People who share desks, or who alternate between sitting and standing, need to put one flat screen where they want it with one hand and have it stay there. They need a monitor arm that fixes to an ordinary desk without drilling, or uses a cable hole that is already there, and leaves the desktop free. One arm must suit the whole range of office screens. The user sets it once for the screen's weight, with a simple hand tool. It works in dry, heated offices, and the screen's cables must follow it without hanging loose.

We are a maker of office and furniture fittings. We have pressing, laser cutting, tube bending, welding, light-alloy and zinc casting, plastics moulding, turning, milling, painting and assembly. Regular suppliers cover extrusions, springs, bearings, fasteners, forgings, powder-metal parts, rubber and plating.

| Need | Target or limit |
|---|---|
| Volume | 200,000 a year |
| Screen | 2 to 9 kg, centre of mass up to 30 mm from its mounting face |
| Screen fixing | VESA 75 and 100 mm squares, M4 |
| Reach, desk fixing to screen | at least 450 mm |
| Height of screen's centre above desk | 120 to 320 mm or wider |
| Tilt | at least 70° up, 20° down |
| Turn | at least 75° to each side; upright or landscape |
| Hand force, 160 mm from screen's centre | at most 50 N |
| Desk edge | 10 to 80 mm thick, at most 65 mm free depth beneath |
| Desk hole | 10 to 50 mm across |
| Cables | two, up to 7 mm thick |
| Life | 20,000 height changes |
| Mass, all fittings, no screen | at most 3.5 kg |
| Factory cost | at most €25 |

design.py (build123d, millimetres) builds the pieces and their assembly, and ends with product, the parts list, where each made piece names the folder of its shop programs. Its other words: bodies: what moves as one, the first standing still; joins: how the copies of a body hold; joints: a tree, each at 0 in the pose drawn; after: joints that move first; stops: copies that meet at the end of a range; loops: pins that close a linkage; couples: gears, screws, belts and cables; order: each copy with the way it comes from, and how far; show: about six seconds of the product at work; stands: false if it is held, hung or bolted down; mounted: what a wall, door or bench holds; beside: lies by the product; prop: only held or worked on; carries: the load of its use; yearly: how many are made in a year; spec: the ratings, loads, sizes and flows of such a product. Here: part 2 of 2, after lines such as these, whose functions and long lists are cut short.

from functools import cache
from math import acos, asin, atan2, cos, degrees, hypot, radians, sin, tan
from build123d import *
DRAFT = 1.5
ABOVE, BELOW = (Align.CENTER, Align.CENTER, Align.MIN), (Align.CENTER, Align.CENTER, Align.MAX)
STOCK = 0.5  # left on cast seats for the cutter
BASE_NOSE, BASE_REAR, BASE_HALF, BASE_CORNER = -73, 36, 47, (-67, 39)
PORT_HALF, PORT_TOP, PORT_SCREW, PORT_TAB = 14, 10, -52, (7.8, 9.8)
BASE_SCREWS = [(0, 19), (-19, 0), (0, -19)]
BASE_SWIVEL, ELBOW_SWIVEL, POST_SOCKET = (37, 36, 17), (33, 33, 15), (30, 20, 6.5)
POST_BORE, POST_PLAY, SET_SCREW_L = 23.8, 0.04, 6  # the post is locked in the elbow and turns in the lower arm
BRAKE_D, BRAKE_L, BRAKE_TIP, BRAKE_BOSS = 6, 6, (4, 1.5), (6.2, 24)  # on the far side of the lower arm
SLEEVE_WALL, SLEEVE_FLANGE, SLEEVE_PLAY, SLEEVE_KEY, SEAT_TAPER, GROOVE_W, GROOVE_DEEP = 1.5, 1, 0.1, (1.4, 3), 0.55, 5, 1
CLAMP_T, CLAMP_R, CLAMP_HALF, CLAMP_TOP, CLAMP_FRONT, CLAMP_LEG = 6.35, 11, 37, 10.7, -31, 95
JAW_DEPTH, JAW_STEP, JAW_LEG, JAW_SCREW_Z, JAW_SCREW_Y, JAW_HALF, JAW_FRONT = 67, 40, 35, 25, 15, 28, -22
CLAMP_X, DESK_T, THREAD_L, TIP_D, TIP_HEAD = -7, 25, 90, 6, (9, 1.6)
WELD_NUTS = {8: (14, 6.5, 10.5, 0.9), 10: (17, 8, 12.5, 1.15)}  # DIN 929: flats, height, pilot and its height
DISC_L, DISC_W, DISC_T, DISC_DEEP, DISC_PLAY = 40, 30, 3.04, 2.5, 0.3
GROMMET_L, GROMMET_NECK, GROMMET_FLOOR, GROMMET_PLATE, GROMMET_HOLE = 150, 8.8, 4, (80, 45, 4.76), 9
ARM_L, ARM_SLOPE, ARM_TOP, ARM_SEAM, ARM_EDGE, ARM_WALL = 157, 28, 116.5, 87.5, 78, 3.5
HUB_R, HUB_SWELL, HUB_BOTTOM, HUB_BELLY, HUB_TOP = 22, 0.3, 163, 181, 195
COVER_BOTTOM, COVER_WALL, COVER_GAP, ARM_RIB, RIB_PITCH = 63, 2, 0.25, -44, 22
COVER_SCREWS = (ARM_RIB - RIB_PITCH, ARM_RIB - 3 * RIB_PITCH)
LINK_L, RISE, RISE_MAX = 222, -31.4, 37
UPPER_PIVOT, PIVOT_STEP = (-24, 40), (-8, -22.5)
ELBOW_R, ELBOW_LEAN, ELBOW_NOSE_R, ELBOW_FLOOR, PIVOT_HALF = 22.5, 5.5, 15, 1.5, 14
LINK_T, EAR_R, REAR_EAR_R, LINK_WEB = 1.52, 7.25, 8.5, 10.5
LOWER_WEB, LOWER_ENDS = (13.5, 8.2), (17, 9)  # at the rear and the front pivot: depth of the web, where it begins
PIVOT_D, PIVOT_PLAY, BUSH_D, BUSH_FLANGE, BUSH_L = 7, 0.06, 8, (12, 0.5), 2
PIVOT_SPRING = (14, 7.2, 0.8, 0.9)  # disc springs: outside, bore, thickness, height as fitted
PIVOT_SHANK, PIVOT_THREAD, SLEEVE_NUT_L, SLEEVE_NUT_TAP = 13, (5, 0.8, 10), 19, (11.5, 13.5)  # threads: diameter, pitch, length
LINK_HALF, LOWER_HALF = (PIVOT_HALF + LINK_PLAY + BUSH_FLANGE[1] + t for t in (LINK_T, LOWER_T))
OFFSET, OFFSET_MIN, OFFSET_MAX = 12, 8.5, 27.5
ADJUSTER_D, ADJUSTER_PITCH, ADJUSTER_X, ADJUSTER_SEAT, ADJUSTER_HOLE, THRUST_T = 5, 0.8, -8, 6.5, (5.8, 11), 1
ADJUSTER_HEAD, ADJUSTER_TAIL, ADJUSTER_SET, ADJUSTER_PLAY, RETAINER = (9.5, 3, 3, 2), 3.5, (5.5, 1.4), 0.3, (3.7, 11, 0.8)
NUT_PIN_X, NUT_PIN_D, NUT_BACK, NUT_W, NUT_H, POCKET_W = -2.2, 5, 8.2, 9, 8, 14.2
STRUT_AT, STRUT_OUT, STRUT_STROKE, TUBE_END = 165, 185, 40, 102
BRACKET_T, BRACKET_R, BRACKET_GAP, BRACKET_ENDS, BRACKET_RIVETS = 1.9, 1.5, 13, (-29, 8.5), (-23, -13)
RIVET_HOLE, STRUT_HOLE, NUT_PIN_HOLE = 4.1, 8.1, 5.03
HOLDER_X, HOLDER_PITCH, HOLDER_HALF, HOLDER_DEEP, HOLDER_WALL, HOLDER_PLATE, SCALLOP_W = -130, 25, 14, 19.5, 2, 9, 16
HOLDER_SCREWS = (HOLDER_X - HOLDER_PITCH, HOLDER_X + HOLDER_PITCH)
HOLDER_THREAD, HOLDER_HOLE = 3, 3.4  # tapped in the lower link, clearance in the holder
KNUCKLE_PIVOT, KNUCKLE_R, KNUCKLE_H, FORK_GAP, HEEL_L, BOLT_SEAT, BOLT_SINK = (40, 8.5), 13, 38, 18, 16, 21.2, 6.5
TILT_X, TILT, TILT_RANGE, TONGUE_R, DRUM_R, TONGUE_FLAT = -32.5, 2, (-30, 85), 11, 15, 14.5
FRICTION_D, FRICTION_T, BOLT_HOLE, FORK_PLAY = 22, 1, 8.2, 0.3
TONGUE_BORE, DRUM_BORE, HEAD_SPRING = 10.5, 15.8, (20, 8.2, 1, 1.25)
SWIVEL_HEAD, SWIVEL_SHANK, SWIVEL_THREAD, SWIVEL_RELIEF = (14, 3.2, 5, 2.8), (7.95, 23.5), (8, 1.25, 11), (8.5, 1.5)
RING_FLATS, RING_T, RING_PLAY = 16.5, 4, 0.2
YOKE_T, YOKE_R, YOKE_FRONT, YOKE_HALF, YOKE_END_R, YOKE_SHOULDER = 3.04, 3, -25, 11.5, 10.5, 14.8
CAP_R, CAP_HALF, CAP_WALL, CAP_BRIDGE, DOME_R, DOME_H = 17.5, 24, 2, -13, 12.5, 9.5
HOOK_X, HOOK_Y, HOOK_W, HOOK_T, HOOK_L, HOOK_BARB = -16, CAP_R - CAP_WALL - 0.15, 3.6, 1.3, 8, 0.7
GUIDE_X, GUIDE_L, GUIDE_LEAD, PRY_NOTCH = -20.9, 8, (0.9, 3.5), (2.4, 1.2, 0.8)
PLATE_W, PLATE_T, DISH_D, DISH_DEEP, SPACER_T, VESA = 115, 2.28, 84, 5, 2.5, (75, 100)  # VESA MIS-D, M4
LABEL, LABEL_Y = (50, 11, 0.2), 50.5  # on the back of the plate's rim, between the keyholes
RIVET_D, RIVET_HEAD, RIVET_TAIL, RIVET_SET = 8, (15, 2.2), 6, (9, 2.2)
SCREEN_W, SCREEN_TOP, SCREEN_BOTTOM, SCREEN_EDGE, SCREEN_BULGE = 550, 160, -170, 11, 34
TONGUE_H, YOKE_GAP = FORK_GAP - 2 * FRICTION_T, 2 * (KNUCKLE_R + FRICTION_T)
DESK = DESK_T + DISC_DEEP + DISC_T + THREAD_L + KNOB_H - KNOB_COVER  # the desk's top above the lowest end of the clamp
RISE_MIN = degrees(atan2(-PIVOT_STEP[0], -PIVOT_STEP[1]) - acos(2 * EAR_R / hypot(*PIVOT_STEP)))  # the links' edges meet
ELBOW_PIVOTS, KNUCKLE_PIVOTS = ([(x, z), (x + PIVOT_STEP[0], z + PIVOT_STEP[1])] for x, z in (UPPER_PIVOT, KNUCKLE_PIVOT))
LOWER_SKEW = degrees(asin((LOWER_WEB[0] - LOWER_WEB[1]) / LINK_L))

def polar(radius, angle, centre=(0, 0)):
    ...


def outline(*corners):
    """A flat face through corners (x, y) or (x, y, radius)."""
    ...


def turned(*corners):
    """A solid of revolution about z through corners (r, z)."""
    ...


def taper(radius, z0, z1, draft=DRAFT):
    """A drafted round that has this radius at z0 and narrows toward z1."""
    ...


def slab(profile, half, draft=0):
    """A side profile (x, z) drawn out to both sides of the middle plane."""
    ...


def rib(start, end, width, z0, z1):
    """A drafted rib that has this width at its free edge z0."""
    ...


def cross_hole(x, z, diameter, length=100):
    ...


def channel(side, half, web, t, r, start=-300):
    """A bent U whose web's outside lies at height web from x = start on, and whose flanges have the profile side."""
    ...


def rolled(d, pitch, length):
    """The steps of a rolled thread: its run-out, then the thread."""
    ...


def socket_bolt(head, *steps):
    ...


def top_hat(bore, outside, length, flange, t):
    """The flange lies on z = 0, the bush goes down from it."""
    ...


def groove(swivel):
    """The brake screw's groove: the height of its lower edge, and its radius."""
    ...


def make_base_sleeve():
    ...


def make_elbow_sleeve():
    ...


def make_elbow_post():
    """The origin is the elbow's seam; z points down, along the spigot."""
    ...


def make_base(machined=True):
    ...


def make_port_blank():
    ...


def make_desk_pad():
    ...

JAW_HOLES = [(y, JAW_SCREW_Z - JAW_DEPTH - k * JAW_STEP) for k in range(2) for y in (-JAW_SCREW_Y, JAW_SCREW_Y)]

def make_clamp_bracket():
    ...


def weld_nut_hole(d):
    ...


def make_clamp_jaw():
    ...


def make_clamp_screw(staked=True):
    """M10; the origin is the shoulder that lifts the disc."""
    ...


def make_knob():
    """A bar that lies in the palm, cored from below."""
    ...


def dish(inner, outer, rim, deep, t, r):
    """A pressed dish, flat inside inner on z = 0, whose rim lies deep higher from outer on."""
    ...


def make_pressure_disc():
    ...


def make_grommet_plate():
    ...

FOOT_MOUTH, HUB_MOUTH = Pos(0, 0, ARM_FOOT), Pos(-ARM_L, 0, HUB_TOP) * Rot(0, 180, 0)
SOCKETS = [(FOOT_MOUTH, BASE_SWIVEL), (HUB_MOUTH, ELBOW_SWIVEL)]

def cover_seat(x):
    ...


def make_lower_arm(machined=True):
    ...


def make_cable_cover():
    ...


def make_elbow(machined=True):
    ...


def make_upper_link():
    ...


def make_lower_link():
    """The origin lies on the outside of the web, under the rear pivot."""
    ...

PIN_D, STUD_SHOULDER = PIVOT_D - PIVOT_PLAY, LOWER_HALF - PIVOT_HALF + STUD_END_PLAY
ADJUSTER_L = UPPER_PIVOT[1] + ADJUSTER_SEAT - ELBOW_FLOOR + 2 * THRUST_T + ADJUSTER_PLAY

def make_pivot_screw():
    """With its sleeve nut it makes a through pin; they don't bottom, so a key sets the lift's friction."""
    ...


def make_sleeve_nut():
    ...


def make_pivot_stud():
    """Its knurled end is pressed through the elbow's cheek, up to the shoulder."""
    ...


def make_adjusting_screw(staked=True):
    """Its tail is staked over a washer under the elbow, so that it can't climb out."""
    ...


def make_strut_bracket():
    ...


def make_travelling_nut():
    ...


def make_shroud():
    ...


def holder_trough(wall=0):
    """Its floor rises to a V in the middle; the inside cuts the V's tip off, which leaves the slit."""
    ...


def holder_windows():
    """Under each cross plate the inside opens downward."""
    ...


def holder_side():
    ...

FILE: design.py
def make_cable_holder():
    """Four pairs of fingers; a cable pressed into the V wedges them apart."""
    with BuildPart() as holder:
        add(holder_trough())
        add(holder_trough(HOLDER_WALL), mode=Mode.SUBTRACT)
        add(slab(holder_side(), 20), mode=Mode.INTERSECT)
        add(holder_windows(), mode=Mode.SUBTRACT)
        with GridLocations(HOLDER_PITCH, 1, 3, 1):
            Box(HOLDER_PLATE, 2 * HOLDER_HALF - 2, HOLDER_WALL, align=BELOW)
        with Locations(*[(x - HOLDER_X, 0) for x in HOLDER_SCREWS]):
            Cylinder(HOLDER_HOLE / 2, 10, mode=Mode.SUBTRACT)
    return holder.part


# ---------------------------------------------------------------- head

def knuckle_pocket():
    with BuildPart() as pocket:
        for start, half, low, high in ((KNUCKLE_R + 3.5, 6, -15, 14.5), (KNUCKLE_R + 0.7, 9, 13, 15.8), (27, 6.4, -30, 14), (35, 10, 12.6, 30)):
            with BuildSketch(Plane.YZ.offset(start)):
                with Locations((0, (low + high) / 2)):
                    RectangleRounded(2 * half, high - low, 1.2)
            extrude(amount=80 - start, taper=-DRAFT)
    return pocket.part


def ring_outline(play=0):
    return outline(*[(*polar((RING_FLATS + play) / 2 / cos(radians(30)), a), 2) for a in range(0, 360, 60)])


def ear_cores():
    """From above, the springs' well and the pressure ring's hexagon; from below, the bolt's tapping hole and a pocket round it."""
    top, out = KNUCKLE_H / 2, KNUCKLE_H / 2 + 1
    with BuildPart() as upper:
        with BuildSketch(Plane.XY.offset(FORK_GAP / 2 - 1)):
            add(ring_outline(RING_PLAY))
        extrude(amount=6, taper=-2)
        add(taper(BOLT_SEAT / 2, out, top - BOLT_SINK, 2))
    with BuildPart() as lower:
        with BuildSketch(Plane.XY.offset(-out)):
            add(outline((-9.9, -9.8, 9.7), (13.3, -9.8, 1.5), (13.3, 9.8, 1.5), (-9.9, 9.8, 9.7)))
        extrude(amount=6.5, taper=3)
        add(taper(6.8, 6.5 - top, -out, 3), mode=Mode.SUBTRACT)
        add(taper(3.1, -out, 1 - FORK_GAP / 2, 3))
    return upper.part, lower.part


def make_knuckle(machined=True):
    """The swivel bolt's springs press a ring, keyed in the upper ear, on the tongue, and the tongue on the lower ear."""
    top, gap, back = KNUCKLE_H / 2, FORK_GAP / 2 - STOCK, KNUCKLE_R - STOCK - 0.2
    with BuildSketch() as side:
        with BuildLine():
            crown = CenterArc(KNUCKLE_PIVOT, LINK_WEB, 90, -RISE_MAX)
            heel = polar(HEEL_L, 0.6 - RISE_MAX, tuple(crown @ 1))  # the upper link's web lands here at full height
            Polyline(crown @ 1, heel, (heel[0] - 2, 2), (36, -top), (-15, -top), (-15, -gap), (back, -gap), (back, gap), (-15, gap), (-15, top), crown @ 0)
        make_face()
        with Locations(KNUCKLE_PIVOTS[1]):
            Circle(6.6)
    with BuildPart() as knuckle:
        add(slab(side.sketch, PIVOT_HALF, DRAFT))
        with BuildSketch():
            with Locations((40, 0)):
                SlotCenterToCenter(80, 2 * KNUCKLE_R)
        extrude(amount=top + 3, both=True, mode=Mode.INTERSECT)
        add([cross_hole(x, z, BUSH_FLANGE[0], 2 * PIVOT_HALF) for x, z in KNUCKLE_PIVOTS])
        add([knuckle_pocket(), *ear_cores()], mode=Mode.SUBTRACT)
        if machined:
            with Locations((0, 0, FORK_PLAY / 2)):
                Box(2 * KNUCKLE_R, 40, FORK_GAP + FORK_PLAY, mode=Mode.SUBTRACT)
            Cylinder(SWIVEL_THREAD[0] / 2, top, align=BELOW, mode=Mode.SUBTRACT)
            Cylinder(SWIVEL_RELIEF[0] / 2, FORK_GAP / 2 + SWIVEL_RELIEF[1], align=BELOW, mode=Mode.SUBTRACT)
            add([cross_hole(x, z, PIVOT_D) for x, z in KNUCKLE_PIVOTS], mode=Mode.SUBTRACT)
    return knuckle.part


def tongue_cores():
    """From below: the swivel bore, and a pocket in the neck in front of it."""
    h = TONGUE_H / 2 + STOCK
    with BuildPart() as cores:
        with BuildSketch(Plane.XY.offset(-h - 2)):
            with Locations((-11.8, 0)):
                RectangleRounded(17, 19.4, 1.5)
        extrude(amount=h + 6.5, taper=DRAFT)
        add(taper(7.7, h, -h - 2), mode=Mode.SUBTRACT)
        add(taper(TONGUE_BORE / 2 - 0.2, -h - 2, h + 1, 1))
    return cores.part


def make_swivel_block(machined=True):
    half, h = KNUCKLE_R, TONGUE_H / 2 + STOCK
    with BuildSketch() as side:
        with Locations((TILT_X, 0)):
            Circle(DRUM_R)
        add(outline((TILT_X, -h), (half, -h), (half, h), (TILT_X, h)))
        fillet([v for v in side.vertices() if TILT_X < v.X < 0 and abs(abs(v.Y) - h) < 0.01], 2)
    with BuildPart() as block:
        add(slab(side.sketch, half + 1, DRAFT))
        with BuildSketch():  # the flanks meet the knuckle at 90 degrees each way
            with BuildLine():
                nose = CenterArc((0, 0), TONGUE_R, -80, 160)
                Polyline(nose @ 1, (1 - half, half), (-50, half), (-50, -half), (1 - half, -half), nose @ 0)
            make_face()
        extrude(amount=20, both=True, mode=Mode.INTERSECT)
        with BuildSketch(Plane.XZ.offset(half - 0.5)):  # lugs that end the tilt on the yoke's shoulders
            with BuildLine():
                start, end = -90 - TILT_RANGE[0], 90 - TILT_RANGE[1]
                inner, outer = (CenterArc((TILT_X, 0), r, start, end - start) for r in (YOKE_END_R + 1.5, DRUM_R - 0.5))
                Line(inner @ 0, outer @ 0)
                Line(inner @ 1, outer @ 1)
            make_face()
        mirror(extrude(amount=4.3, taper=1), about=Plane.XZ)
        for s in (1, -1):  # coring
            place = Plane((TILT_X, 0, 0), z_dir=(0, s, 0))
            add(place * turned((0, half), (DRUM_BORE / 2, half), (DRUM_BORE / 2 - 0.4, 2.5, 1), (3.7, 2.5), (3.6, 0), (0, 0)), mode=Mode.SUBTRACT)
        add(tongue_cores(), mode=Mode.SUBTRACT)
        if machined:
            with Locations((half - TONGUE_FLAT, 0, TONGUE_H / 2 + 1), (half - TONGUE_FLAT, 0, -TONGUE_H / 2 - 1)):
                Box(2 * half, 40, 2, mode=Mode.SUBTRACT)
            Cylinder(TONGUE_BORE / 2, 40, mode=Mode.SUBTRACT)
            add(cross_hole(TILT_X, 0, BOLT_HOLE), mode=Mode.SUBTRACT)
    return block.part


def ring(bore, outside, thickness):
    with BuildPart() as part:
        with BuildSketch():
            Circle(outside / 2)
            Circle(bore / 2, mode=Mode.SUBTRACT)
        extrude(amount=thickness)
    return part.part


def make_swivel_bush():
    return top_hat(BOLT_HOLE, TONGUE_BORE + 0.09, 3, FRICTION_D, FRICTION_T)


def make_pressure_ring():
    with BuildPart() as part:
        with BuildSketch():
            add(ring_outline())
            Circle(BOLT_HOLE / 2, mode=Mode.SUBTRACT)
        extrude(amount=RING_T)
    return part.part


SWIVEL_BOLT = (SWIVEL_HEAD, (*SWIVEL_SHANK, 0.3), *rolled(*SWIVEL_THREAD))


def make_swivel_bolt():
    """The tongue's bushes run on its plain shank."""
    return socket_bolt(*SWIVEL_BOLT)


def make_friction_washer():
    """Its collar sits in the drum's bore, and keeps it there while the yoke goes on."""
    return top_hat(DRUM_BORE - 3, DRUM_BORE - 0.2, 2, FRICTION_D, FRICTION_T)


def make_friction_disc():
    return ring(RIVET_D + 0.3, FRICTION_D + 1, SPACER_T)


def yoke_side():
    h, s = YOKE_HALF, YOKE_SHOULDER
    with BuildSketch() as side:
        Circle(YOKE_END_R)
        add(outline((YOKE_FRONT - 1, -h), (-15, -h, 3), (-11, -s, 3), (0, -s, 1.5), (0, s, 1.5), (-11, s, 3), (-15, h, 3), (YOKE_FRONT - 1, h)))
        fillet([v for v in side.vertices() if abs(abs(v.Y) - YOKE_END_R) < 0.01], 1.5)
    return side.sketch


def make_tilt_yoke():
    with BuildPart() as yoke:
        add(channel(yoke_side().rotate(Axis.Z, 90), YOKE_GAP / 2 + YOKE_T, YOKE_FRONT, YOKE_T, YOKE_R).rotate(Axis.Y, 90))
        add([cross_hole(0, 0, BOLT_HOLE), Pos(0, 20) * cross_hole(0, 0, weld_nut_hole(8), 20)], mode=Mode.SUBTRACT)
        Cylinder((RIVET_TAIL + 0.1) / 2, 60, rotation=(0, 90, 0), mode=Mode.SUBTRACT)
    return yoke.part


def cap_body(wall=0):
    r, sphere = CAP_R - wall, (DOME_R ** 2 + DOME_H ** 2) / (2 * DOME_H)
    with BuildPart() as body:
        with BuildSketch():
            with BuildLine():
                CenterArc((0, 0), r, -90, 180)
                Polyline((0, r), (YOKE_FRONT + wall, r), (YOKE_FRONT + wall, -r), (0, -r))
            make_face()
        extrude(amount=CAP_HALF - wall, taper=1)
        if not wall:
            fillet(body.faces().sort_by(Axis.Z)[-1].edges(), 0.8)
        with Locations((0, 0, CAP_HALF + DOME_H - sphere)):
            Sphere(sphere - wall)
    return body.part


def post(length, width, z0, z1):
    """A drafted block from the origin along x that has these sizes at its lower end."""
    return extrude(Pos(length / 2, 0, z0) * outline(*[(a * length / 2, b * width / 2) for a, b in ((-1, -1), (1, -1), (1, 1), (-1, 1))]), z1 - z0, taper=-1, mode=Mode.PRIVATE)


def stem(x, side, length):
    """A rib on the cap's upper or lower wall, which runs on past the seam by this length."""
    return Pos(x, side * (HOOK_Y - HOOK_T)) * Rot(0, 0, side * 90) * post(6, HOOK_W, -length, CAP_HALF)


def hook_stem():
    return stem(HOOK_X, 1, HOOK_L + 3)


def cap_room():
    leg = YOKE_GAP / 2 + YOKE_T + 0.3
    with BuildPart() as room:
        add(cap_body(CAP_WALL))
        add([hook_stem(), stem(GUIDE_X, -1, GUIDE_L), Pos(-2, 0) * stem(GUIDE_X, -1, GUIDE_L)], mode=Mode.SUBTRACT)
        for angle in (0, 115, -115):  # ribs centre the cap on the tilt springs
            add(Rot(0, 0, angle) * Pos(HEAD_SPRING[0] / 2 + 0.2, 0) * post(10, 1.1, leg, 35), mode=Mode.SUBTRACT)
        add(rib((YOKE_FRONT - 1, 0), (YOKE_FRONT + 4, 0), 2 * YOKE_HALF + 0.4, leg, 0))
    return room.part


def cap_hook():
    y, tip = HOOK_Y, -HOOK_L - 3
    section = outline((0, 0), (y, 0), (y, 0.3 - HOOK_L), (y + HOOK_BARB, -HOOK_L), (y + HOOK_BARB, -HOOK_L - 0.4), (y - 0.3, tip), (0, tip))
    return Solid.extrude(Plane.YZ * section, (-30, 0, 0)) & hook_stem()

def cap_guide():
    """Opposite the hook: its long lead-in draws the halves into line, and keeps the hooks engaged."""
    y, (thin, lead) = -HOOK_Y, GUIDE_LEAD
    section = outline((0, 0), (y, 0), (y + 0.1, lead - GUIDE_L), (y + thin, -GUIDE_L), (0, -GUIDE_L))
    return Solid.extrude(Plane.YZ * section, (-30, 0, 0)) & stem(GUIDE_X, -1, GUIDE_L)


def cap_groove():
    y = -HOOK_Y
    section = outline((y + 0.4, HOOK_L - 0.55), (y - HOOK_BARB - 0.1, HOOK_L - 0.03), (y - HOOK_BARB - 0.1, HOOK_L + 2.5), (y + 0.4, HOOK_L + 2.5))
    return Solid.extrude(Plane.YZ.offset(HOOK_X - HOOK_W / 2 - 0.4) * section, (60, 0, 0))


def cap_opening():
    return slab(outline((CAP_BRIDGE - 0.4, 0), (40, 0), (40, YOKE_GAP / 2), (CAP_BRIDGE, YOKE_GAP / 2)), 40)

def pry_notches():
    return [Pos(GUIDE_X + 1.5, side * CAP_R) * Box(PRY_NOTCH[0], 2 * PRY_NOTCH[1], PRY_NOTCH[2], align=ABOVE, mode=Mode.PRIVATE) for side in (1, -1)]


def make_tilt_cap():
    """One of two like halves, along z from their seam; each hooks into the other, and they are prised off to set the tilt."""
    with BuildPart() as cap:
        add(cap_body())
        add([cap_room(), cap_opening(), cap_groove()], mode=Mode.SUBTRACT)
        add([cap_hook(), cap_guide()])
        add(pry_notches(), mode=Mode.SUBTRACT)
    return cap.part


def plate_form(rim=PLATE_W):
    return dish(DISH_D / 2 - 9, DISH_D / 2, rim, DISH_DEEP, PLATE_T, 5)


def plate_outline():
    h = PLATE_W / 2
    return outline((-h, -h, 5), (h, -h, 5), (h, h, 4), (-h, h, 4))


def plate_holes():
    """VESA 75 and 100: the top holes are keyholes and open slots, so that the screen can be hung on."""
    small, large = (v / 2 for v in VESA)
    with BuildSketch() as holes:
        Circle((RIVET_D + 0.2) / 2)
        for side in (1, -1):
            with Locations((side * small, -small), (side * large, -large)):
                Circle(2.25)
            with Locations((side * small, small + 3.5), (side * large, large + 5)):
                SlotCenterToCenter(7, 4.5, rotation=90)
            with Locations((side * large, large + 2)):
                SlotCenterToCenter(4, 4.5, rotation=90)
            with Locations((side * small, small + 8)):
                Circle(4.5)
    return holes.sketch


def make_screen_plate():
    """z points to the screen, y up."""
    with BuildPart() as plate:
        add(plate_form())
        with BuildSketch():
            add(plate_outline())
            add(plate_holes(), mode=Mode.SUBTRACT)
        extrude(amount=10, both=True, mode=Mode.INTERSECT)
    return plate.part


def rivet_profile(staked=True):
    """The origin is the shoulder that seats on the yoke."""
    grip, (d, h), (set_d, set_h), r = SPACER_T + PLATE_T + 2 * HEAD_SPRING[3], RIVET_HEAD, RIVET_SET, RIVET_TAIL / 2
    tail = [(0, -YOKE_T - set_h), (set_d / 2, -YOKE_T - set_h), (set_d / 2, -YOKE_T), (r, -YOKE_T)] if staked else [(0, end := -YOKE_T - set_h * (set_d / RIVET_TAIL) ** 2), (r, end)]
    return [*tail, (r, 0), (RIVET_D / 2, 0), (RIVET_D / 2, grip), (d / 2, grip), (d / 2, grip + h, 0.8), (0, grip + h)]


def make_plate_rivet(staked=True):
    with BuildPart() as rivet:
        add(turned(*rivet_profile(staked)))
    return rivet.part


# ---------------------------------------------------------------- bought parts

def screw(d, length, head, high, key, rounding):
    with BuildPart() as part:
        add(turned((0, -length), (d / 2 - 0.6, -length), (d / 2, 0.6 - length), (d / 2, 0), (head / 2, 0), *rounding, (0, high)))
        with BuildSketch(Plane.XY.offset(high)):
            RegularPolygon(key / 2, 6, major_radius=False)
        extrude(amount=-0.6 * high, mode=Mode.SUBTRACT)
    return part.part


def button_screw(d, length):
    head, high, key = {6: (10.5, 3.3, 4), 8: (14, 4.4, 5)}[d]
    return screw(d, length, head, high, key, [(head / 2, 0.35 * high, 0.25 * high), (0.23 * head, high)])


def pan_screw(d, length, head, high):
    return screw(d, length, head, high, 2, [(head / 2, high, 0.55 * high)])


def set_screw(d, length):
    with BuildPart() as part:
        add(turned((0, -length), (d / 2 - 0.6, -length), (d / 2, 0.6 - length), (d / 2, 0), (0, 0)))
        with BuildSketch():
            RegularPolygon(d / 4, 6, major_radius=False)
        extrude(amount=-2.3, mode=Mode.SUBTRACT)
    return part.part


def weld_nut(d):
    flats, high, pilot, pilot_high = WELD_NUTS[d]
    with BuildPart() as part:
        with BuildSketch():
            RegularPolygon(flats / 2, 6, major_radius=False, rotation=30)
        extrude(amount=high)
        Cylinder(pilot / 2, pilot_high, align=BELOW)
        Cylinder(d / 2, 30, mode=Mode.SUBTRACT)
    return part.part


def coach_bolt():
    with BuildPart() as part:
        add(turned((0, -GROMMET_L), (4, -GROMMET_L), (4, 0), (10, 0), (10, 1), (4.5, 4.6, 8), (0, 4.6)))
        Box(8.4, 8.4, 5, align=BELOW)
    return part.part


def wing_nut():
    with BuildPart() as part:
        add(taper(8, 0, 10.4, 8.7))
        with BuildSketch(Plane.XZ):
            add(outline((6, 3.7), (14, 7), (20, 18.4), (13.6, 20.8), (6, 10.4)))
            mirror(about=Plane.YZ)
        extrude(amount=1.6, both=True)
        Cylinder(4, 50, mode=Mode.SUBTRACT)
    return part.part


def disc_spring(outside, bore, thickness, height):
    return turned((bore / 2, height - thickness), (outside / 2, 0), (outside / 2, thickness), (bore / 2, height))


def dowel(d, length):
    c = d / 10
    return turned((0, 0), (d / 2 - c, 0), (d / 2, c), (d / 2, length - c), (d / 2 - c, length), (0, length))


def solid_rivet(grip):
    return turned((0, -grip - 2.4), (3.5, -grip - 2.4, 2.3), (3.5, -grip), (2, -grip), (2, 0), (3.5, 0), (3.5, 2.4, 2.3), (0, 2.4))


def strut_tube():
    """The origin is its eye; the rod leaves toward +x."""
    with BuildPart() as tube:
        add(turned((0, 5), (4, 5), (4, 13), (9, 13, 2), (9, TUBE_END, 2), (4.03, TUBE_END), (4.03, 30), (0, 30)).rotate(Axis.Y, 90))
        add(cross_hole(0, 0, 15, BRACKET_GAP - 1))
        add(cross_hole(0, 0, STRUT_HOLE), mode=Mode.SUBTRACT)
    return tube.part


def strut_rod():
    """The origin is the pin of its fork; the rod points to -x."""
    with BuildPart() as rod:
        add(slab(outline((-32, -5), (-25, -5), (-25, -3), (0, -3), (0, 3), (-25, 3), (-25, 5), (-32, 5)), 6.7))
        add(cross_hole(0, 0, NUT_H - 0.2, 13.4))
        Box(50, NUT_W + 0.4, 20, mode=Mode.SUBTRACT)
        add(Solid.make_cylinder(4, STRUT_OUT - TUBE_END - 5, Plane((-30, 0, 0), z_dir=(-1, 0, 0))))
        add(cross_hole(0, 0, NUT_PIN_D + 0.1), mode=Mode.SUBTRACT)
    return rod.part


def screen():
    """A 24 inch monitor, in the plate's frame from its VESA face."""
    half, back = SCREEN_W / 2, SCREEN_BULGE
    with BuildPart() as part:
        for y, bulge in ((SCREEN_BOTTOM, 33), (-90, 33.5), (0, 33.5), (90, 27), (SCREEN_TOP, 2)):
            with BuildSketch(Plane.XZ.offset(-y)):
                with BuildLine():
                    Spline([(half * x, back - bulge * z) for x, z in ((-1, 0), (-0.5, 0.86), (0, 1), (0.5, 0.86), (1, 0))])
                    Polyline((half, back), (half, back + SCREEN_EDGE), (-half, back + SCREEN_EDGE), (-half, back))
                make_face()
        loft()
        Box(PLATE_W + 2, PLATE_W + 2, 10, align=ABOVE)
        with Locations((0, SCREEN_BOTTOM, 0)):  # socket bay
            Box(240, 150, 20, align=ABOVE, mode=Mode.SUBTRACT)
        with Locations((0, -83, -2)):  # seat of its own stand
            Box(40, 26, 24, align=ABOVE)
        with Locations((0, SCREEN_BOTTOM + 8, back + SCREEN_EDGE)):  # chin
            Box(SCREEN_W, 16, 3, align=ABOVE)
        with GridLocations(VESA[0], VESA[0], 2, 2):
            Cylinder(2, 11, align=ABOVE, mode=Mode.SUBTRACT)
    return part.part


# ---------------------------------------------------------------- where the pieces stand

desk = Pos(0, 0, DESK)
clamp = desk * Pos(CLAMP_X, 0, -DESK_T - DISC_DEEP - DISC_T)
elbow = desk * Pos(-ARM_L, 0, HUB_TOP + SLEEVE_FLANGE)
rear_top = elbow * Pos(UPPER_PIVOT[0], 0, UPPER_PIVOT[1])
step = Pos(PIVOT_STEP[0], 0, PIVOT_STEP[1])
upper = rear_top * Rot(0, RISE, 0)
lower = rear_top * step * Rot(0, RISE + LOWER_SKEW, 0) * Pos(0, 0, -LOWER_WEB[0])
front_top = Pos((upper * Pos(-LINK_L, 0, 0)).position)
pivots = [rear_top, rear_top * step, front_top, front_top * step]
nut = rear_top * Pos(NUT_PIN_X, 0, -OFFSET)
adjuster = rear_top * Pos(ADJUSTER_X, 0, ADJUSTER_SEAT)
anchor = upper * Pos(-STRUT_AT, 0, 0)
strut_line = nut.position - anchor.position
strut_turn = Rot(0, -degrees(atan2(strut_line.Z, strut_line.X)), 0)
knuckle = front_top * Pos(-KNUCKLE_PIVOT[0], 0, -KNUCKLE_PIVOT[1])
yoke = knuckle * Pos(TILT_X, 0, 0) * Rot(0, TILT, 0)
face = yoke * Plane((YOKE_FRONT, 0, 0), x_dir=(0, -1, 0), z_dir=(-1, 0, 0)).location
NEAR, FAR, UNDER = Rot(90, 0, 0), Rot(-90, 0, 0), Rot(180, 0, 0)


pins = [(pivots[0], LINK_HALF), (pivots[2], LINK_HALF), (pivots[3], LOWER_HALF)]
brakes = [desk * mouth * Pos(0, groove(swivel)[1], swivel[2]) * FAR for mouth, swivel in SOCKETS]
kit = Pos(BASE_REAR + GROMMET_PLATE[0], 0)  # the parts for a desk hole lie behind the clamp


def on_sides(places, out, sides=(NEAR, FAR)):
    return [place * side * Pos(0, 0, out) for place in places for side in sides]


def stack_height(nested):
    return 2 * (HEAD_SPRING[3] + (nested - 1) * HEAD_SPRING[2])


def spring_stack(place, nested=1):
    """Disc springs rim to rim, for twice the travel; nested ones add their forces."""
    return [place * Pos(0, 0, stack_height(nested) / 2) * side * Pos(0, 0, k * HEAD_SPRING[2]) * disc_spring(*HEAD_SPRING) for side in (UNDER, Pos()) for k in range(nested)]


if __name__ == "__main__":
    cap, friction, swivel_bush, pivot_screw, sleeve_nut, stud = make_tilt_cap(), make_friction_washer(), make_swivel_bush(), make_pivot_screw(), make_sleeve_nut(), make_pivot_stud()
    tapping, thrust = pan_screw(3.5, 9.5, 6.6, 2.9), ring(5.3, 10, THRUST_T)
    pivot_bush = UNDER * top_hat(PIVOT_D, BUSH_D + 0.03, BUSH_L - BUSH_FLANGE[1], *BUSH_FLANGE)
    yoke_out = YOKE_GAP / 2 + YOKE_T
    assembly = Compound(children=[
        desk * make_base(),  # Base-1
        desk * make_port_blank(),  # Port blank-1
        desk * make_desk_pad(),  # Desk pad-1
        desk * make_clamp_bracket(),  # Clamp bracket-1
        *[desk * Pos(x, y, CLAMP_TOP - CLAMP_T) * UNDER * button_screw(6, 20) for x, y in BASE_SCREWS],  # Base screw
        desk * Pos(0, 0, -JAW_DEPTH) * make_clamp_jaw(),  # Clamp jaw-1
        *[desk * Pos(BASE_REAR, y, z) * Rot(0, 90, 0) * button_screw(6, 14) for y, z in JAW_HOLES[:2]],  # Jaw screw
        desk * Pos(CLAMP_X, 0, -JAW_DEPTH) * weld_nut(10),  # Weld nut-1
        clamp * make_clamp_screw(),  # Clamp screw-1
        clamp * Pos(0, 0, -THREAD_L) * make_knob(),  # Knob-1
        clamp * make_pressure_disc(),  # Pressure disc-1
        kit * make_grommet_plate(),  # Grommet plate-1
        kit * Pos(0, GROMMET_PLATE[1]) * wing_nut(),  # Wing nut-1
        kit * Pos(-GROMMET_PLATE[0] * 0.7, -GROMMET_L / 4, 10) * Rot(90 - degrees(asin(6 / GROMMET_L)), 0, 0) * coach_bolt(),  # Grommet bolt-1
        desk * FOOT_MOUTH * make_base_sleeve(),  # Base sleeve-1
        desk * make_lower_arm(),  # Lower arm-1
        desk * make_cable_cover(),  # Cable cover-1
        desk * HUB_MOUTH * make_elbow_sleeve(),  # Elbow sleeve-1
        *[place * Pos(0, 0, BRAKE_TIP[1] + BRAKE_L) * set_screw(BRAKE_D, BRAKE_L) for place in brakes],  # Brake screw
        *[place * Cylinder(BRAKE_TIP[0] / 2, BRAKE_TIP[1], align=ABOVE) for place in brakes],  # Brake tip
        elbow * make_elbow(),  # Elbow-1
        elbow * UNDER * make_elbow_post(),  # Elbow post-1
        elbow * Pos(0, 0, POST_SOCKET[2]) * NEAR * Pos(0, 0, (POST_SOCKET[0] - POST_PLAY) / 2 + SET_SCREW_L) * set_screw(5, SET_SCREW_L),  # Set screw-1
        *[adjuster * Pos(0, 0, z) * thrust for z in (0, THRUST_T + ADJUSTER_PLAY - ADJUSTER_L)],  # Thrust washer
        adjuster * Pos(0, 0, THRUST_T) * make_adjusting_screw(),  # Adjusting screw-1
        adjuster * Pos(0, 0, THRUST_T - ADJUSTER_L) * UNDER * ring(*RETAINER),  # Retaining washer-1
        nut * make_travelling_nut(),  # Travelling nut-1
        nut * FAR * Pos(0, 0, -7) * dowel(NUT_PIN_D, 14),  # Nut pin-1
        nut * strut_turn * strut_rod(),  # Gas strut rod-1
        Pos(anchor.position) * strut_turn * strut_tube(),  # Gas strut tube-1
        anchor * make_strut_bracket(),  # Strut bracket-1
        anchor * FAR * Pos(0, 0, -14) * dowel(8, 28),  # Strut pin-1
        *[anchor * Pos(x, 0, LINK_WEB + LINK_T) * solid_rivet(LINK_T + BRACKET_T) for x in BRACKET_RIVETS],  # Bracket rivet
        upper * make_upper_link(),  # Upper link-1
        upper * make_shroud(),  # Shroud-1
        lower * make_lower_link(),  # Lower link-1
        lower * Pos(HOLDER_X, 0, 0) * make_cable_holder(),  # Cable holder-1
        desk * Pos(PORT_SCREW, 0, PORT_TAB[0]) * UNDER * tapping,  # Tapping screw-1
        *[desk * Pos(x, 0, cover_seat(x) - COVER_WALL) * UNDER * tapping for x in COVER_SCREWS],  # Tapping screw
        *[lower * Pos(x, 0, -HOLDER_WALL) * UNDER * pan_screw(HOLDER_THREAD, 6, 5.6, 2.4) for x in HOLDER_SCREWS],  # Holder screw
        *[place * pivot_bush for place in on_sides(pivots, LINK_HALF - LINK_T)],  # Pivot bush
        *[place * disc_spring(*PIVOT_SPRING) for pin, half in pins for place in on_sides([pin], half)],  # Pivot spring
        *[pin * NEAR * Pos(0, 0, half + PIVOT_SPRING[3]) * pivot_screw for pin, half in pins],  # Pivot screw
        *[pin * FAR * Pos(0, 0, half + PIVOT_SPRING[3]) * sleeve_nut for pin, half in pins],  # Sleeve nut
        *[place * stud for place in on_sides([pivots[1]], PIVOT_HALF + STUD_SHOULDER)],  # Pivot stud
        knuckle * make_knuckle(),  # Knuckle-1
        knuckle * Pos(0, 0, FORK_GAP / 2) * make_pressure_ring(),  # Pressure ring-1
        *spring_stack(knuckle * Pos(0, 0, FORK_GAP / 2 + RING_T)),  # Swivel spring
        knuckle * Pos(0, 0, FORK_GAP / 2 + RING_T + stack_height(1)) * make_swivel_bolt(),  # Swivel bolt-1
        knuckle * make_swivel_block(),  # Swivel block-1
        *[place * swivel_bush for place in on_sides([knuckle], TONGUE_H / 2, (Pos(), UNDER))],  # Swivel bush
        *[place * friction for place in on_sides([yoke], KNUCKLE_R)],  # Friction washer
        yoke * make_tilt_yoke(),  # Tilt yoke-1
        *spring_stack(yoke * NEAR * Pos(0, 0, yoke_out), 2),  # Tilt spring
        yoke * NEAR * Pos(0, 0, yoke_out + stack_height(2)) * button_screw(8, 50),  # Tilt bolt-1
        yoke * FAR * Pos(0, 0, yoke_out) * weld_nut(8),  # Tilt nut-1
        *[yoke * side * cap for side in (NEAR, FAR)],  # Tilt cap
        face * make_friction_disc(),  # Friction disc-1
        face * Pos(0, 0, SPACER_T) * make_screen_plate(),  # Screen plate-1
        face * Pos(0, LABEL_Y, SPACER_T + DISH_DEEP) * Box(*LABEL, align=BELOW),  # Warning label-1
        *spring_stack(face * Pos(0, 0, SPACER_T + PLATE_T)),  # Plate spring
        face * make_plate_rivet(),  # Plate rivet-1
        face * Pos(0, 0, SPACER_T + DISH_DEEP + PLATE_T) * screen(),  # Screen-1
        *[face * Pos(x * VESA[0] / 2, y * VESA[0] / 2, SPACER_T + DISH_DEEP) * UNDER * pan_screw(4, 10, 8, 3.1) for x in (-1, 1) for y in (-1, 1)],  # Screen screw
    ])

X, Y, Z = [1, 0, 0], [0, 1, 0], [0, 0, 1]
DOWN, FRONT, NEAR_SIDE = [0, 0, -1], [-1, 0, 0], [0, -1, 0]
BLACK, SATIN, PLASTIC = "#141416 paint", "#1e1f23 paint", "#18181a plastic"


def at(place, *point):
    return list((place * Pos(*point)).position)


def way(place, *direction):
    return list((place * Pos(*direction)).position - place.position)


def copies(name, *numbers):
    return [f"{name}-{n}" for n in numbers]


def one(*names):
    return [f"{name}-1" for name in names]

def made(name, material, finish, **more):
    return {name: {"folder": name.lower().replace(" ", "_"), "material": material, "finish": finish, **more}}


def spring(name):
    return {"bought": name, "material": "spring steel", "finish": "blackened steel"}


def thread(d, pitch, start, end, male=False):
    return {"male": male, "d": d, "pitch": pitch, "from": list(start), "to": list(end)}


def bolt_thread(start, d, pitch, length):
    return [thread(d, pitch, (0, 0, -start - pitch), (0, 0, -start - length), True)]


def welded_nut(d, pitch):
    return {"bought": f"DIN 929 weld nut M{d}", "material": "steel", "finish": BLACK, "threads": [thread(d, pitch, (0, 0, -WELD_NUTS[d][3]), (0, 0, WELD_NUTS[d][1]))]}


def hinge(name, on, moves, place, axis, **more):
    return {"name": name, "type": "hinge", "on": on, "moves": moves, "at": at(place), "axis": axis, **more}


def put(names, source, travel):
    return {"put": names, "from": source, "travel": travel}


def bush_steps(place, *numbers):
    """Bushes are pressed into a link's ears from inside."""
    return [{"put": copies("Pivot bush", n), "path": [[0, 5 if n % 2 else -5, 0], way(place, 0, 0, 30)]} for n in numbers]


def pin_steps(n):
    """Sleeve nut and screw go in from their sides, each with its spring on."""
    halves = ((f"Sleeve nut-{n}", 2 * n, Y, NEAR_SIDE), (f"Pivot screw-{n}", 2 * n - 1, NEAR_SIDE, Y))
    return [step for name, k, side, tip in halves for step in (
        {"group": f"pin half {k}", "steps": [{"put": [name]}, put(copies("Pivot spring", k), tip, 30)]}, put([f"@pin half {k}"], side, 30))]

def one_by_one(names, source, travel):
    return [put([name], source, travel) for name in names]


CAST, SHEET, PLATE, WIRE = "aluminium A380", "steel DC01", "structural steel S355", "cold-heading steel C10C"
BOLT = "bolt steel 23MnB4"
LIFT = [RISE_MIN - RISE, RISE_MAX - RISE]
STRUT = f"gas strut 8/18, 700 N, {STRUT_STROKE} stroke, {STRUT_OUT} long, throttled on the way out, eye and fork ends"  # its ends are made to order
BRAKE = "set screw M6x6 with nylon tip and locking patch"
DISC_SPRING = spring("DIN 2093 disc spring 20 x 8.2 x 1, 1.55 high when free")  # 1 kN as fitted
KIT = one("Grommet bolt", "Grommet plate", "Wing nut")
strut_way = list(strut_line.normalized())
screw_turns = [360 / 1.5 * (DESK_T - thick) for thick in (JAW_DEPTH - WELD_NUTS[10][1] - DISC_DEEP - DISC_T, -1)]

product = {
    "name": "Gas spring monitor arm",
    "yearly": 200000,
    "pieces": {
        **made("Base", CAST, BLACK),
        **made("Port blank", "ABS", PLASTIC),
        **made("Desk pad", "rubber", "black rubber"),
        **made("Clamp bracket", PLATE, BLACK),
        **made("Clamp jaw", PLATE, BLACK),
        **made("Clamp screw", WIRE, "zinc steel", set=True, threads=[thread(10, 1.5, (0, 0, 0), (0, 0, 2 - THREAD_L), True)]),
        **made("Knob", "PA6-GF30", PLASTIC),
        **made("Pressure disc", PLATE, "zinc steel"),
        **made("Grommet plate", PLATE, "zinc steel"),
        **made("Base sleeve", "acetal (POM)", PLASTIC),
        **made("Elbow sleeve", "acetal (POM)", PLASTIC),
        **made("Lower arm", CAST, BLACK),
        **made("Cable cover", "ABS", PLASTIC),
        **made("Elbow", CAST, SATIN),
        **made("Elbow post", "aluminium 6061-T6", "aluminium"),
        **made("Adjusting screw", WIRE, "blackened steel", set=True, threads=bolt_thread(0, ADJUSTER_D, ADJUSTER_PITCH, ADJUSTER_L)),  # greased
        **made("Travelling nut", "sintered steel", "blackened steel", threads=[thread(ADJUSTER_D, ADJUSTER_PITCH, *[(ADJUSTER_X - NUT_PIN_X, 0, s * NUT_H / 2) for s in (1, -1)])]),
        **made("Strut bracket", SHEET, "zinc steel"),
        **made("Upper link", PLATE, BLACK),
        **made("Lower link", PLATE, BLACK),
        **made("Pivot screw", WIRE, "nickel", threads=bolt_thread(PIVOT_SHANK, *PIVOT_THREAD)),  # a nylon patch on the thread keeps its setting
        **made("Sleeve nut", WIRE, "nickel", threads=[thread(*PIVOT_THREAD[:2], *[(0, 0, z - SLEEVE_NUT_L) for z in (0, SLEEVE_NUT_TAP[0])])]),
        **made("Pivot stud", WIRE, "nickel"),
        **made("Shroud", "ABS", PLASTIC),
        **made("Cable holder", "PP", PLASTIC),
        **made("Knuckle", CAST, SATIN, threads=[thread(*SWIVEL_THREAD[:2], (0, 0, -FORK_GAP / 2 - SWIVEL_RELIEF[1]), (0, 0, -KNUCKLE_H / 2))]),
        **made("Swivel bolt", BOLT, "nickel", threads=bolt_thread(SWIVEL_SHANK[1], *SWIVEL_THREAD)),  # with a nylon patch
        **made("Pressure ring", "sintered steel", "blackened steel"),
        **made("Swivel bush", "acetal (POM)", PLASTIC),
        **made("Swivel block", CAST, SATIN),
        **made("Friction washer", "PA6-GF30", PLASTIC),
        **made("Tilt yoke", PLATE, BLACK),
        **made("Tilt cap", "ABS", PLASTIC),
        **made("Friction disc", "PA6", PLASTIC),
        **made("Screen plate", PLATE, BLACK),
        **made("Plate rivet", WIRE, "zinc steel", set=True),
        "Base screw": {"bought": "ISO7380 M6x20"},
        "Jaw screw": {"bought": "ISO7380 M6x14"},
        "Weld nut": welded_nut(10, 1.5),
        "Grommet bolt": {"bought": f"DIN 603 coach bolt M8x{GROMMET_L}, full thread", "material": "steel", "finish": "zinc steel"},
        "Wing nut": {"bought": "DIN315 M8"},
        "Brake screw": {"bought": BRAKE, "material": "steel", "finish": "blackened steel", "threads": [thread(BRAKE_D, 1, (0, 0, 0), (0, 0, -BRAKE_L), True)]},
        "Brake tip": {"bought": BRAKE, "material": "PA6", "finish": "white plastic"},
        "Set screw": {"bought": f"ISO4026 M5x{SET_SCREW_L}", "finish": "nickel"},
        "Tapping screw": {"bought": "TAPPING 3.5x9.5", "finish": "blackened steel"},
        "Holder screw": {"bought": "ISO7045 M3x6", "finish": "blackened steel"},
        "Thrust washer": {"bought": "ISO7089 M5", "finish": "blackened steel"},
        "Retaining washer": {"bought": "ISO 7093 washer 3.7 x 11 x 0.8", "material": "steel", "finish": "blackened steel"},
        "Nut pin": {"bought": "ISO2338 5x14"},
        "Strut pin": {"bought": "ISO2338 8x28"},
        "Gas strut rod": {"bought": STRUT, "material": "steel", "finish": "chrome", "grams": 45},
        "Gas strut tube": {"bought": STRUT, "material": "steel", "finish": "black paint", "grams": 85},
        "Bracket rivet": {"bought": f"RIVET 4x{LINK_T + BRACKET_T:g}"},
        "Pivot bush": {"bought": "flanged hinge bush 7 x 8 x 2, PTFE on 0.5 steel strip", "material": "steel", "finish": "blackened steel"},
        "Pivot spring": spring("DIN 2093 disc spring 14 x 7.2 x 0.8, 1.1 high when free"),  # 700 N as fitted
        "Swivel spring": DISC_SPRING,
        "Tilt bolt": {"bought": "ISO7380 M8x50"},  # with a nylon patch
        "Tilt spring": DISC_SPRING,
        "Tilt nut": welded_nut(8, 1.25),
        "Plate spring": DISC_SPRING,
        "Warning label": {"bought": f"printed label {LABEL[0]} x {LABEL[1]} x {LABEL[2]}, self-adhesive", "material": "PVC", "finish": "white plastic"},
        "Screen screw": {"bought": "ISO7045 M4x10", "prop": True, "finish": "blackened steel"},  # supplied with the arm; they come away with the screen
        "Screen": {"bought": "24 inch monitor, VESA 75", "prop": True, "material": "ABS", "finish": "#38383a plastic", "grams": 3500,
                   "threads": [thread(4, 0.7, *[(x * VESA[0] / 2, y * VESA[0] / 2, z) for z in (0, 11)]) for x in (-1, 1) for y in (-1, 1)]},
    },
    "bodies": {
        "base": one("Base"),
        "clamp screw": one("Clamp screw", "Knob"),
        "disc": one("Pressure disc"),
        "lower arm": one("Lower arm", "Base sleeve", "Elbow sleeve", "Cable cover") + copies("Brake screw", 1, 2) + copies("Brake tip", 1, 2) + copies("Tapping screw", 2, 3),
        "elbow": one("Elbow", "Elbow post", "Set screw", "Pivot screw", "Sleeve nut") + [c for n in ("Thrust washer", "Pivot spring", "Pivot stud") for c in copies(n, 1, 2)],
        "adjuster": one("Adjusting screw", "Retaining washer"),
        "nut": one("Travelling nut", "Nut pin"),
        "upper link": one("Upper link", "Shroud", "Strut bracket", "Strut pin") + copies("Bracket rivet", 1, 2) + copies("Pivot bush", 1, 2, 5, 6),
        "lower link": one("Lower link", "Cable holder") + copies("Holder screw", 1, 2) + copies("Pivot bush", 3, 4, 7, 8),
        "strut tube": one("Gas strut tube"),
        "strut rod": one("Gas strut rod"),
        "knuckle": one("Knuckle", "Swivel bolt", "Pressure ring") + copies("Swivel spring", 1, 2) + copies("Pivot screw", 2, 3) + copies("Sleeve nut", 2, 3) + copies("Pivot spring", 3, 4, 5, 6),
        "block": one("Swivel block") + copies("Swivel bush", 1, 2) + copies("Friction washer", 1, 2),
        "yoke": one("Tilt yoke", "Tilt bolt", "Tilt nut", "Friction disc", "Plate rivet") + copies("Plate spring", 1, 2) + copies("Tilt spring", 1, 2, 3, 4) + copies("Tilt cap", 1, 2),
        "plate": one("Screen plate", "Warning label", "Screen") + copies("Screen screw", 1, 2, 3, 4),
    },
    "joins": [
        ["Desk pad-1", "Base-1", "glue"],  # self-adhesive
        ["Knob-1", "Clamp screw-1", "overmould"],
        ["Weld nut-1", "Clamp jaw-1", "weld"],  # projection weld
        ["Tilt nut-1", "Tilt yoke-1", "weld"],  # projection weld
        ["Adjusting screw-1", "Retaining washer-1", "stake"],
        *[[name, "Elbow-1", "press"] for name in copies("Pivot stud", 1, 2)],
        *[[name, "Upper link-1", "press"] for name in copies("Pivot bush", 1, 2, 5, 6)],
        *[[name, "Lower link-1", "press"] for name in copies("Pivot bush", 3, 4, 7, 8)],
        *[[name, "Swivel block-1", "press"] for name in copies("Swivel bush", 1, 2)],
        ["Shroud-1", "Upper link-1", "snap"],
        ["Tilt cap-1", "Tilt cap-2", "snap"],
        ["Plate rivet-1", "Tilt yoke-1", "stake"],
        ["Warning label-1", "Screen plate-1", "glue"],  # self-adhesive
    ],
    "joints": [
        {"name": "clamp", "type": "screw", "on": "base", "moves": "clamp screw", "at": at(clamp), "axis": Z, "pitch": 1.5, "range": screw_turns},
        hinge("disc", "clamp screw", "disc", clamp, Z),
        hinge("base swivel", "base", "lower arm", desk * FOOT_MOUTH, Z, holds_by=["Brake tip-1", "Base-1"]),
        # "after": elbow, tilt and plate move at any height, and need the arm raised only for their whole range
        hinge("elbow swivel", "lower arm", "elbow", elbow, Z, holds_by=["Brake tip-2", "Elbow post-1"], after={"lift": 60}),
        # the strut balances the load, and the friction of the three sprung pins holds the rest
        hinge("lift", "elbow", "upper link", rear_top, Y, range=LIFT, holds_by=["Pivot spring-1", "Upper link-1"]),
        hinge("lower link", "elbow", "lower link", pivots[1], Y),
        hinge("level", "upper link", "knuckle", front_top, Y),
        hinge("strut eye", "upper link", "strut tube", anchor, Y),
        {"name": "strut", "type": "slide", "on": "strut tube", "moves": "strut rod", "at": at(anchor), "axis": strut_way},
        hinge("balance", "elbow", "adjuster", adjuster, Z, range=[360 / ADJUSTER_PITCH * (e - OFFSET) for e in (OFFSET_MIN, OFFSET_MAX)], after={"lift": -RISE},
              holds_by=["Travelling nut-1", "Adjusting screw-1"]),
        {"name": "offset", "type": "slide", "on": "elbow", "moves": "nut", "at": at(adjuster), "axis": Z},
        hinge("head swivel", "knuckle", "block", knuckle, Z, range=[-90, 90], holds_by=["Pressure ring-1", "Swivel bush-1"]),
        hinge("tilt", "block", "yoke", yoke, Y, range=[a - TILT for a in TILT_RANGE], holds_by=["Friction washer-1", "Tilt yoke-1"], after={"lift": 60}),
        hinge("rotation", "yoke", "plate", face, way(face, 0, 0, 1), holds_by=["Friction disc-1", "Screen plate-1"], after={"lift": 60}),
    ],
    "loops": [
        {"between": ["lower link", "knuckle"], "at": at(pivots[3]), "axis": Y},
        {"between": ["strut rod", "nut"], "at": at(nut), "axis": Y},
    ],
    "couples": [{"follows": "offset", "drive": "balance", "ratio": -ADJUSTER_PITCH / 360, "between": ["Travelling nut-1", "Adjusting screw-1"]}],
    "stops": [
        {"joint": "lift", "at": LIFT[0], "between": ["Upper link-1", "Lower link-1"]},
        {"joint": "lift", "at": LIFT[1], "between": ["Upper link-1", "Knuckle-1"]},
        *[{"joint": "head swivel", "at": a, "between": ["Swivel block-1", "Knuckle-1"]} for a in (-90, 90)],
        *[{"joint": "tilt", "at": a - TILT, "between": ["Tilt yoke-1", "Swivel block-1"]} for a in TILT_RANGE],
        *[{"joint": "offset", "at": OFFSET - e, "between": ["Travelling nut-1", "Elbow-1"]} for e in (OFFSET_MIN, OFFSET_MAX)],
    ],
    "order": [
        {"put": one("Base")},
        put(one("Port blank"), DOWN, 20),
        put(["Tapping screw-1"], DOWN, 20),
        put(one("Clamp bracket"), DOWN, 20),
        put(copies("Base screw", 1, 2, 3), DOWN, 25),
        put(one("Desk pad"), DOWN, 10),
        {"group": "jaw", "steps": [
            {"put": one("Clamp jaw")},
            put(one("Weld nut"), Z, 10),
            {"group": "screw", "steps": [{"put": one("Clamp screw")}, put(one("Knob"), DOWN, 15)]},
            put(["@screw"], DOWN, 55),
            put(one("Pressure disc"), Z, 15)]},
        put(["@jaw"], FRONT, 110),
        put(copies("Jaw screw", 1, 2), X, 20),
        {"group": "lower arm", "steps": [
            {"put": one("Lower arm")},
            put(one("Base sleeve"), DOWN, 45),
            put(one("Elbow sleeve"), Z, 40),
            put(one("Cable cover"), DOWN, 40),
            put(copies("Tapping screw", 2, 3), DOWN, 45)]},
        put(["@lower arm"], Z, 45),
        put(one("Brake screw", "Brake tip"), Y, 15),
        {"group": "lifting arm", "steps": [
            {"put": one("Elbow")},
            put(one("Elbow post"), DOWN, 30),
            put(one("Set screw"), NEAR_SIDE, 15),
            {"group": "upper link", "steps": [
                {"group": "strut", "steps": [
                    {"put": one("Gas strut tube", "Gas strut rod")},
                    put(one("Travelling nut"), X, 30),
                    put(one("Nut pin"), NEAR_SIDE, 20),
                    put(one("Strut bracket"), way(upper, 0, 0, 1), 25),
                    put(one("Strut pin"), NEAR_SIDE, 35)]},
                {"put": ["@strut"]},
                {"group": "upper channel", "steps": [{"put": one("Upper link")}, *bush_steps(upper * UNDER, 1, 2, 5, 6)]},
                put(["@upper channel"], way(upper, 0, 0, 1), 40),
                put(copies("Bracket rivet", 1, 2), way(upper, 0, 0, 1), 15)]},
            put(["@upper link"], FRONT, 45),  # a jig holds the strut compressed until the pivots are in
            put(one("Thrust washer"), Z, 20),
            put(one("Adjusting screw"), Z, 65),
            put(["Thrust washer-2"], DOWN, 15),
            put(one("Retaining washer"), DOWN, 15),
            *pin_steps(1),
            put(one("Knuckle"), FRONT, 50),
            *pin_steps(2),
            {"group": "lower link", "steps": [
                {"put": one("Lower link")},
                *bush_steps(lower, 3, 4, 7, 8),
                put(one("Cable holder"), way(lower, 0, 0, -1), 15),
                put(copies("Holder screw", 1, 2), way(lower, 0, 0, -1), 35)]},
            put(["@lower link"], DOWN, 45),
            put(["Pivot stud-1"], NEAR_SIDE, 20),
            put(["Pivot stud-2"], Y, 20),
            *pin_steps(3),
            put(one("Shroud"), way(upper, 0, 0, 1), 55)]},
        put(["@lifting arm"], Z, 45),
        put(["Brake screw-2", "Brake tip-2"], Y, 15),
        {"group": "head", "steps": [
            {"put": one("Tilt yoke")},
            put(one("Tilt nut"), Y, 15),
            *one_by_one([*one("Friction disc", "Screen plate"), *copies("Plate spring", 1, 2), "Plate rivet-1"], way(face, 0, 0, 1), 20),
            put(one("Warning label"), way(face, 0, 0, -1), 10),
            {"group": "block", "steps": [
                {"put": one("Swivel block")},
                put(["Swivel bush-1"], Z, 15),
                put(["Swivel bush-2"], DOWN, 15),
                put(["Friction washer-1"], NEAR_SIDE, 15),
                put(["Friction washer-2"], Y, 15)]},
            put(["@block"], X, 35),
            {"group": "tilt bolt", "steps": [{"put": one("Tilt bolt")}, *one_by_one(copies("Tilt spring", 4, 3, 1, 2), Y, 60)]},
            put(["@tilt bolt"], NEAR_SIDE, 60),
            put(["Tilt cap-1"], NEAR_SIDE, 45),
            put(["Tilt cap-2"], Y, 45)]},
        put(["@head"], FRONT, 35),
        *one_by_one(["Pressure ring-1", *copies("Swivel spring", 1, 2), "Swivel bolt-1"], Z, 45),
        put(one("Screen"), way(face, 0, 0, 1), 20),
        put(copies("Screen screw", 1, 2, 3, 4), way(face, 0, 0, -1), 15),
        put(KIT, Z, 20),
    ],
    "show": [
        {"move": {"lift": 66}, "seconds": 1.5},
        {"move": {"tilt": 25, "elbow swivel": 35}, "seconds": 1},
        {"move": {"tilt": 0, "rotation": 90, "head swivel": 45, "base swivel": -20}, "seconds": 1.5},
        {"move": {"rotation": 0, "head swivel": 0, "elbow swivel": 0, "base swivel": 0}, "seconds": 1.2},
        {"move": {"lift": 0}, "seconds": 1.2},
    ],
    "carries": [{"on": one("Screen plate"), "newtons": 88}],
    "stands": False,
    "beside": KIT,
    "mounted": one("Desk pad"),  # the desk is squeezed between pad and pressure disc
    "spec": {"grams": 3100, "loads": [{"joint": "clamp", "newton_metres": 6}], "mates": [["Screen plate-1", "VESA 75"], ["Screen plate-1", "VESA 100"]]},
}
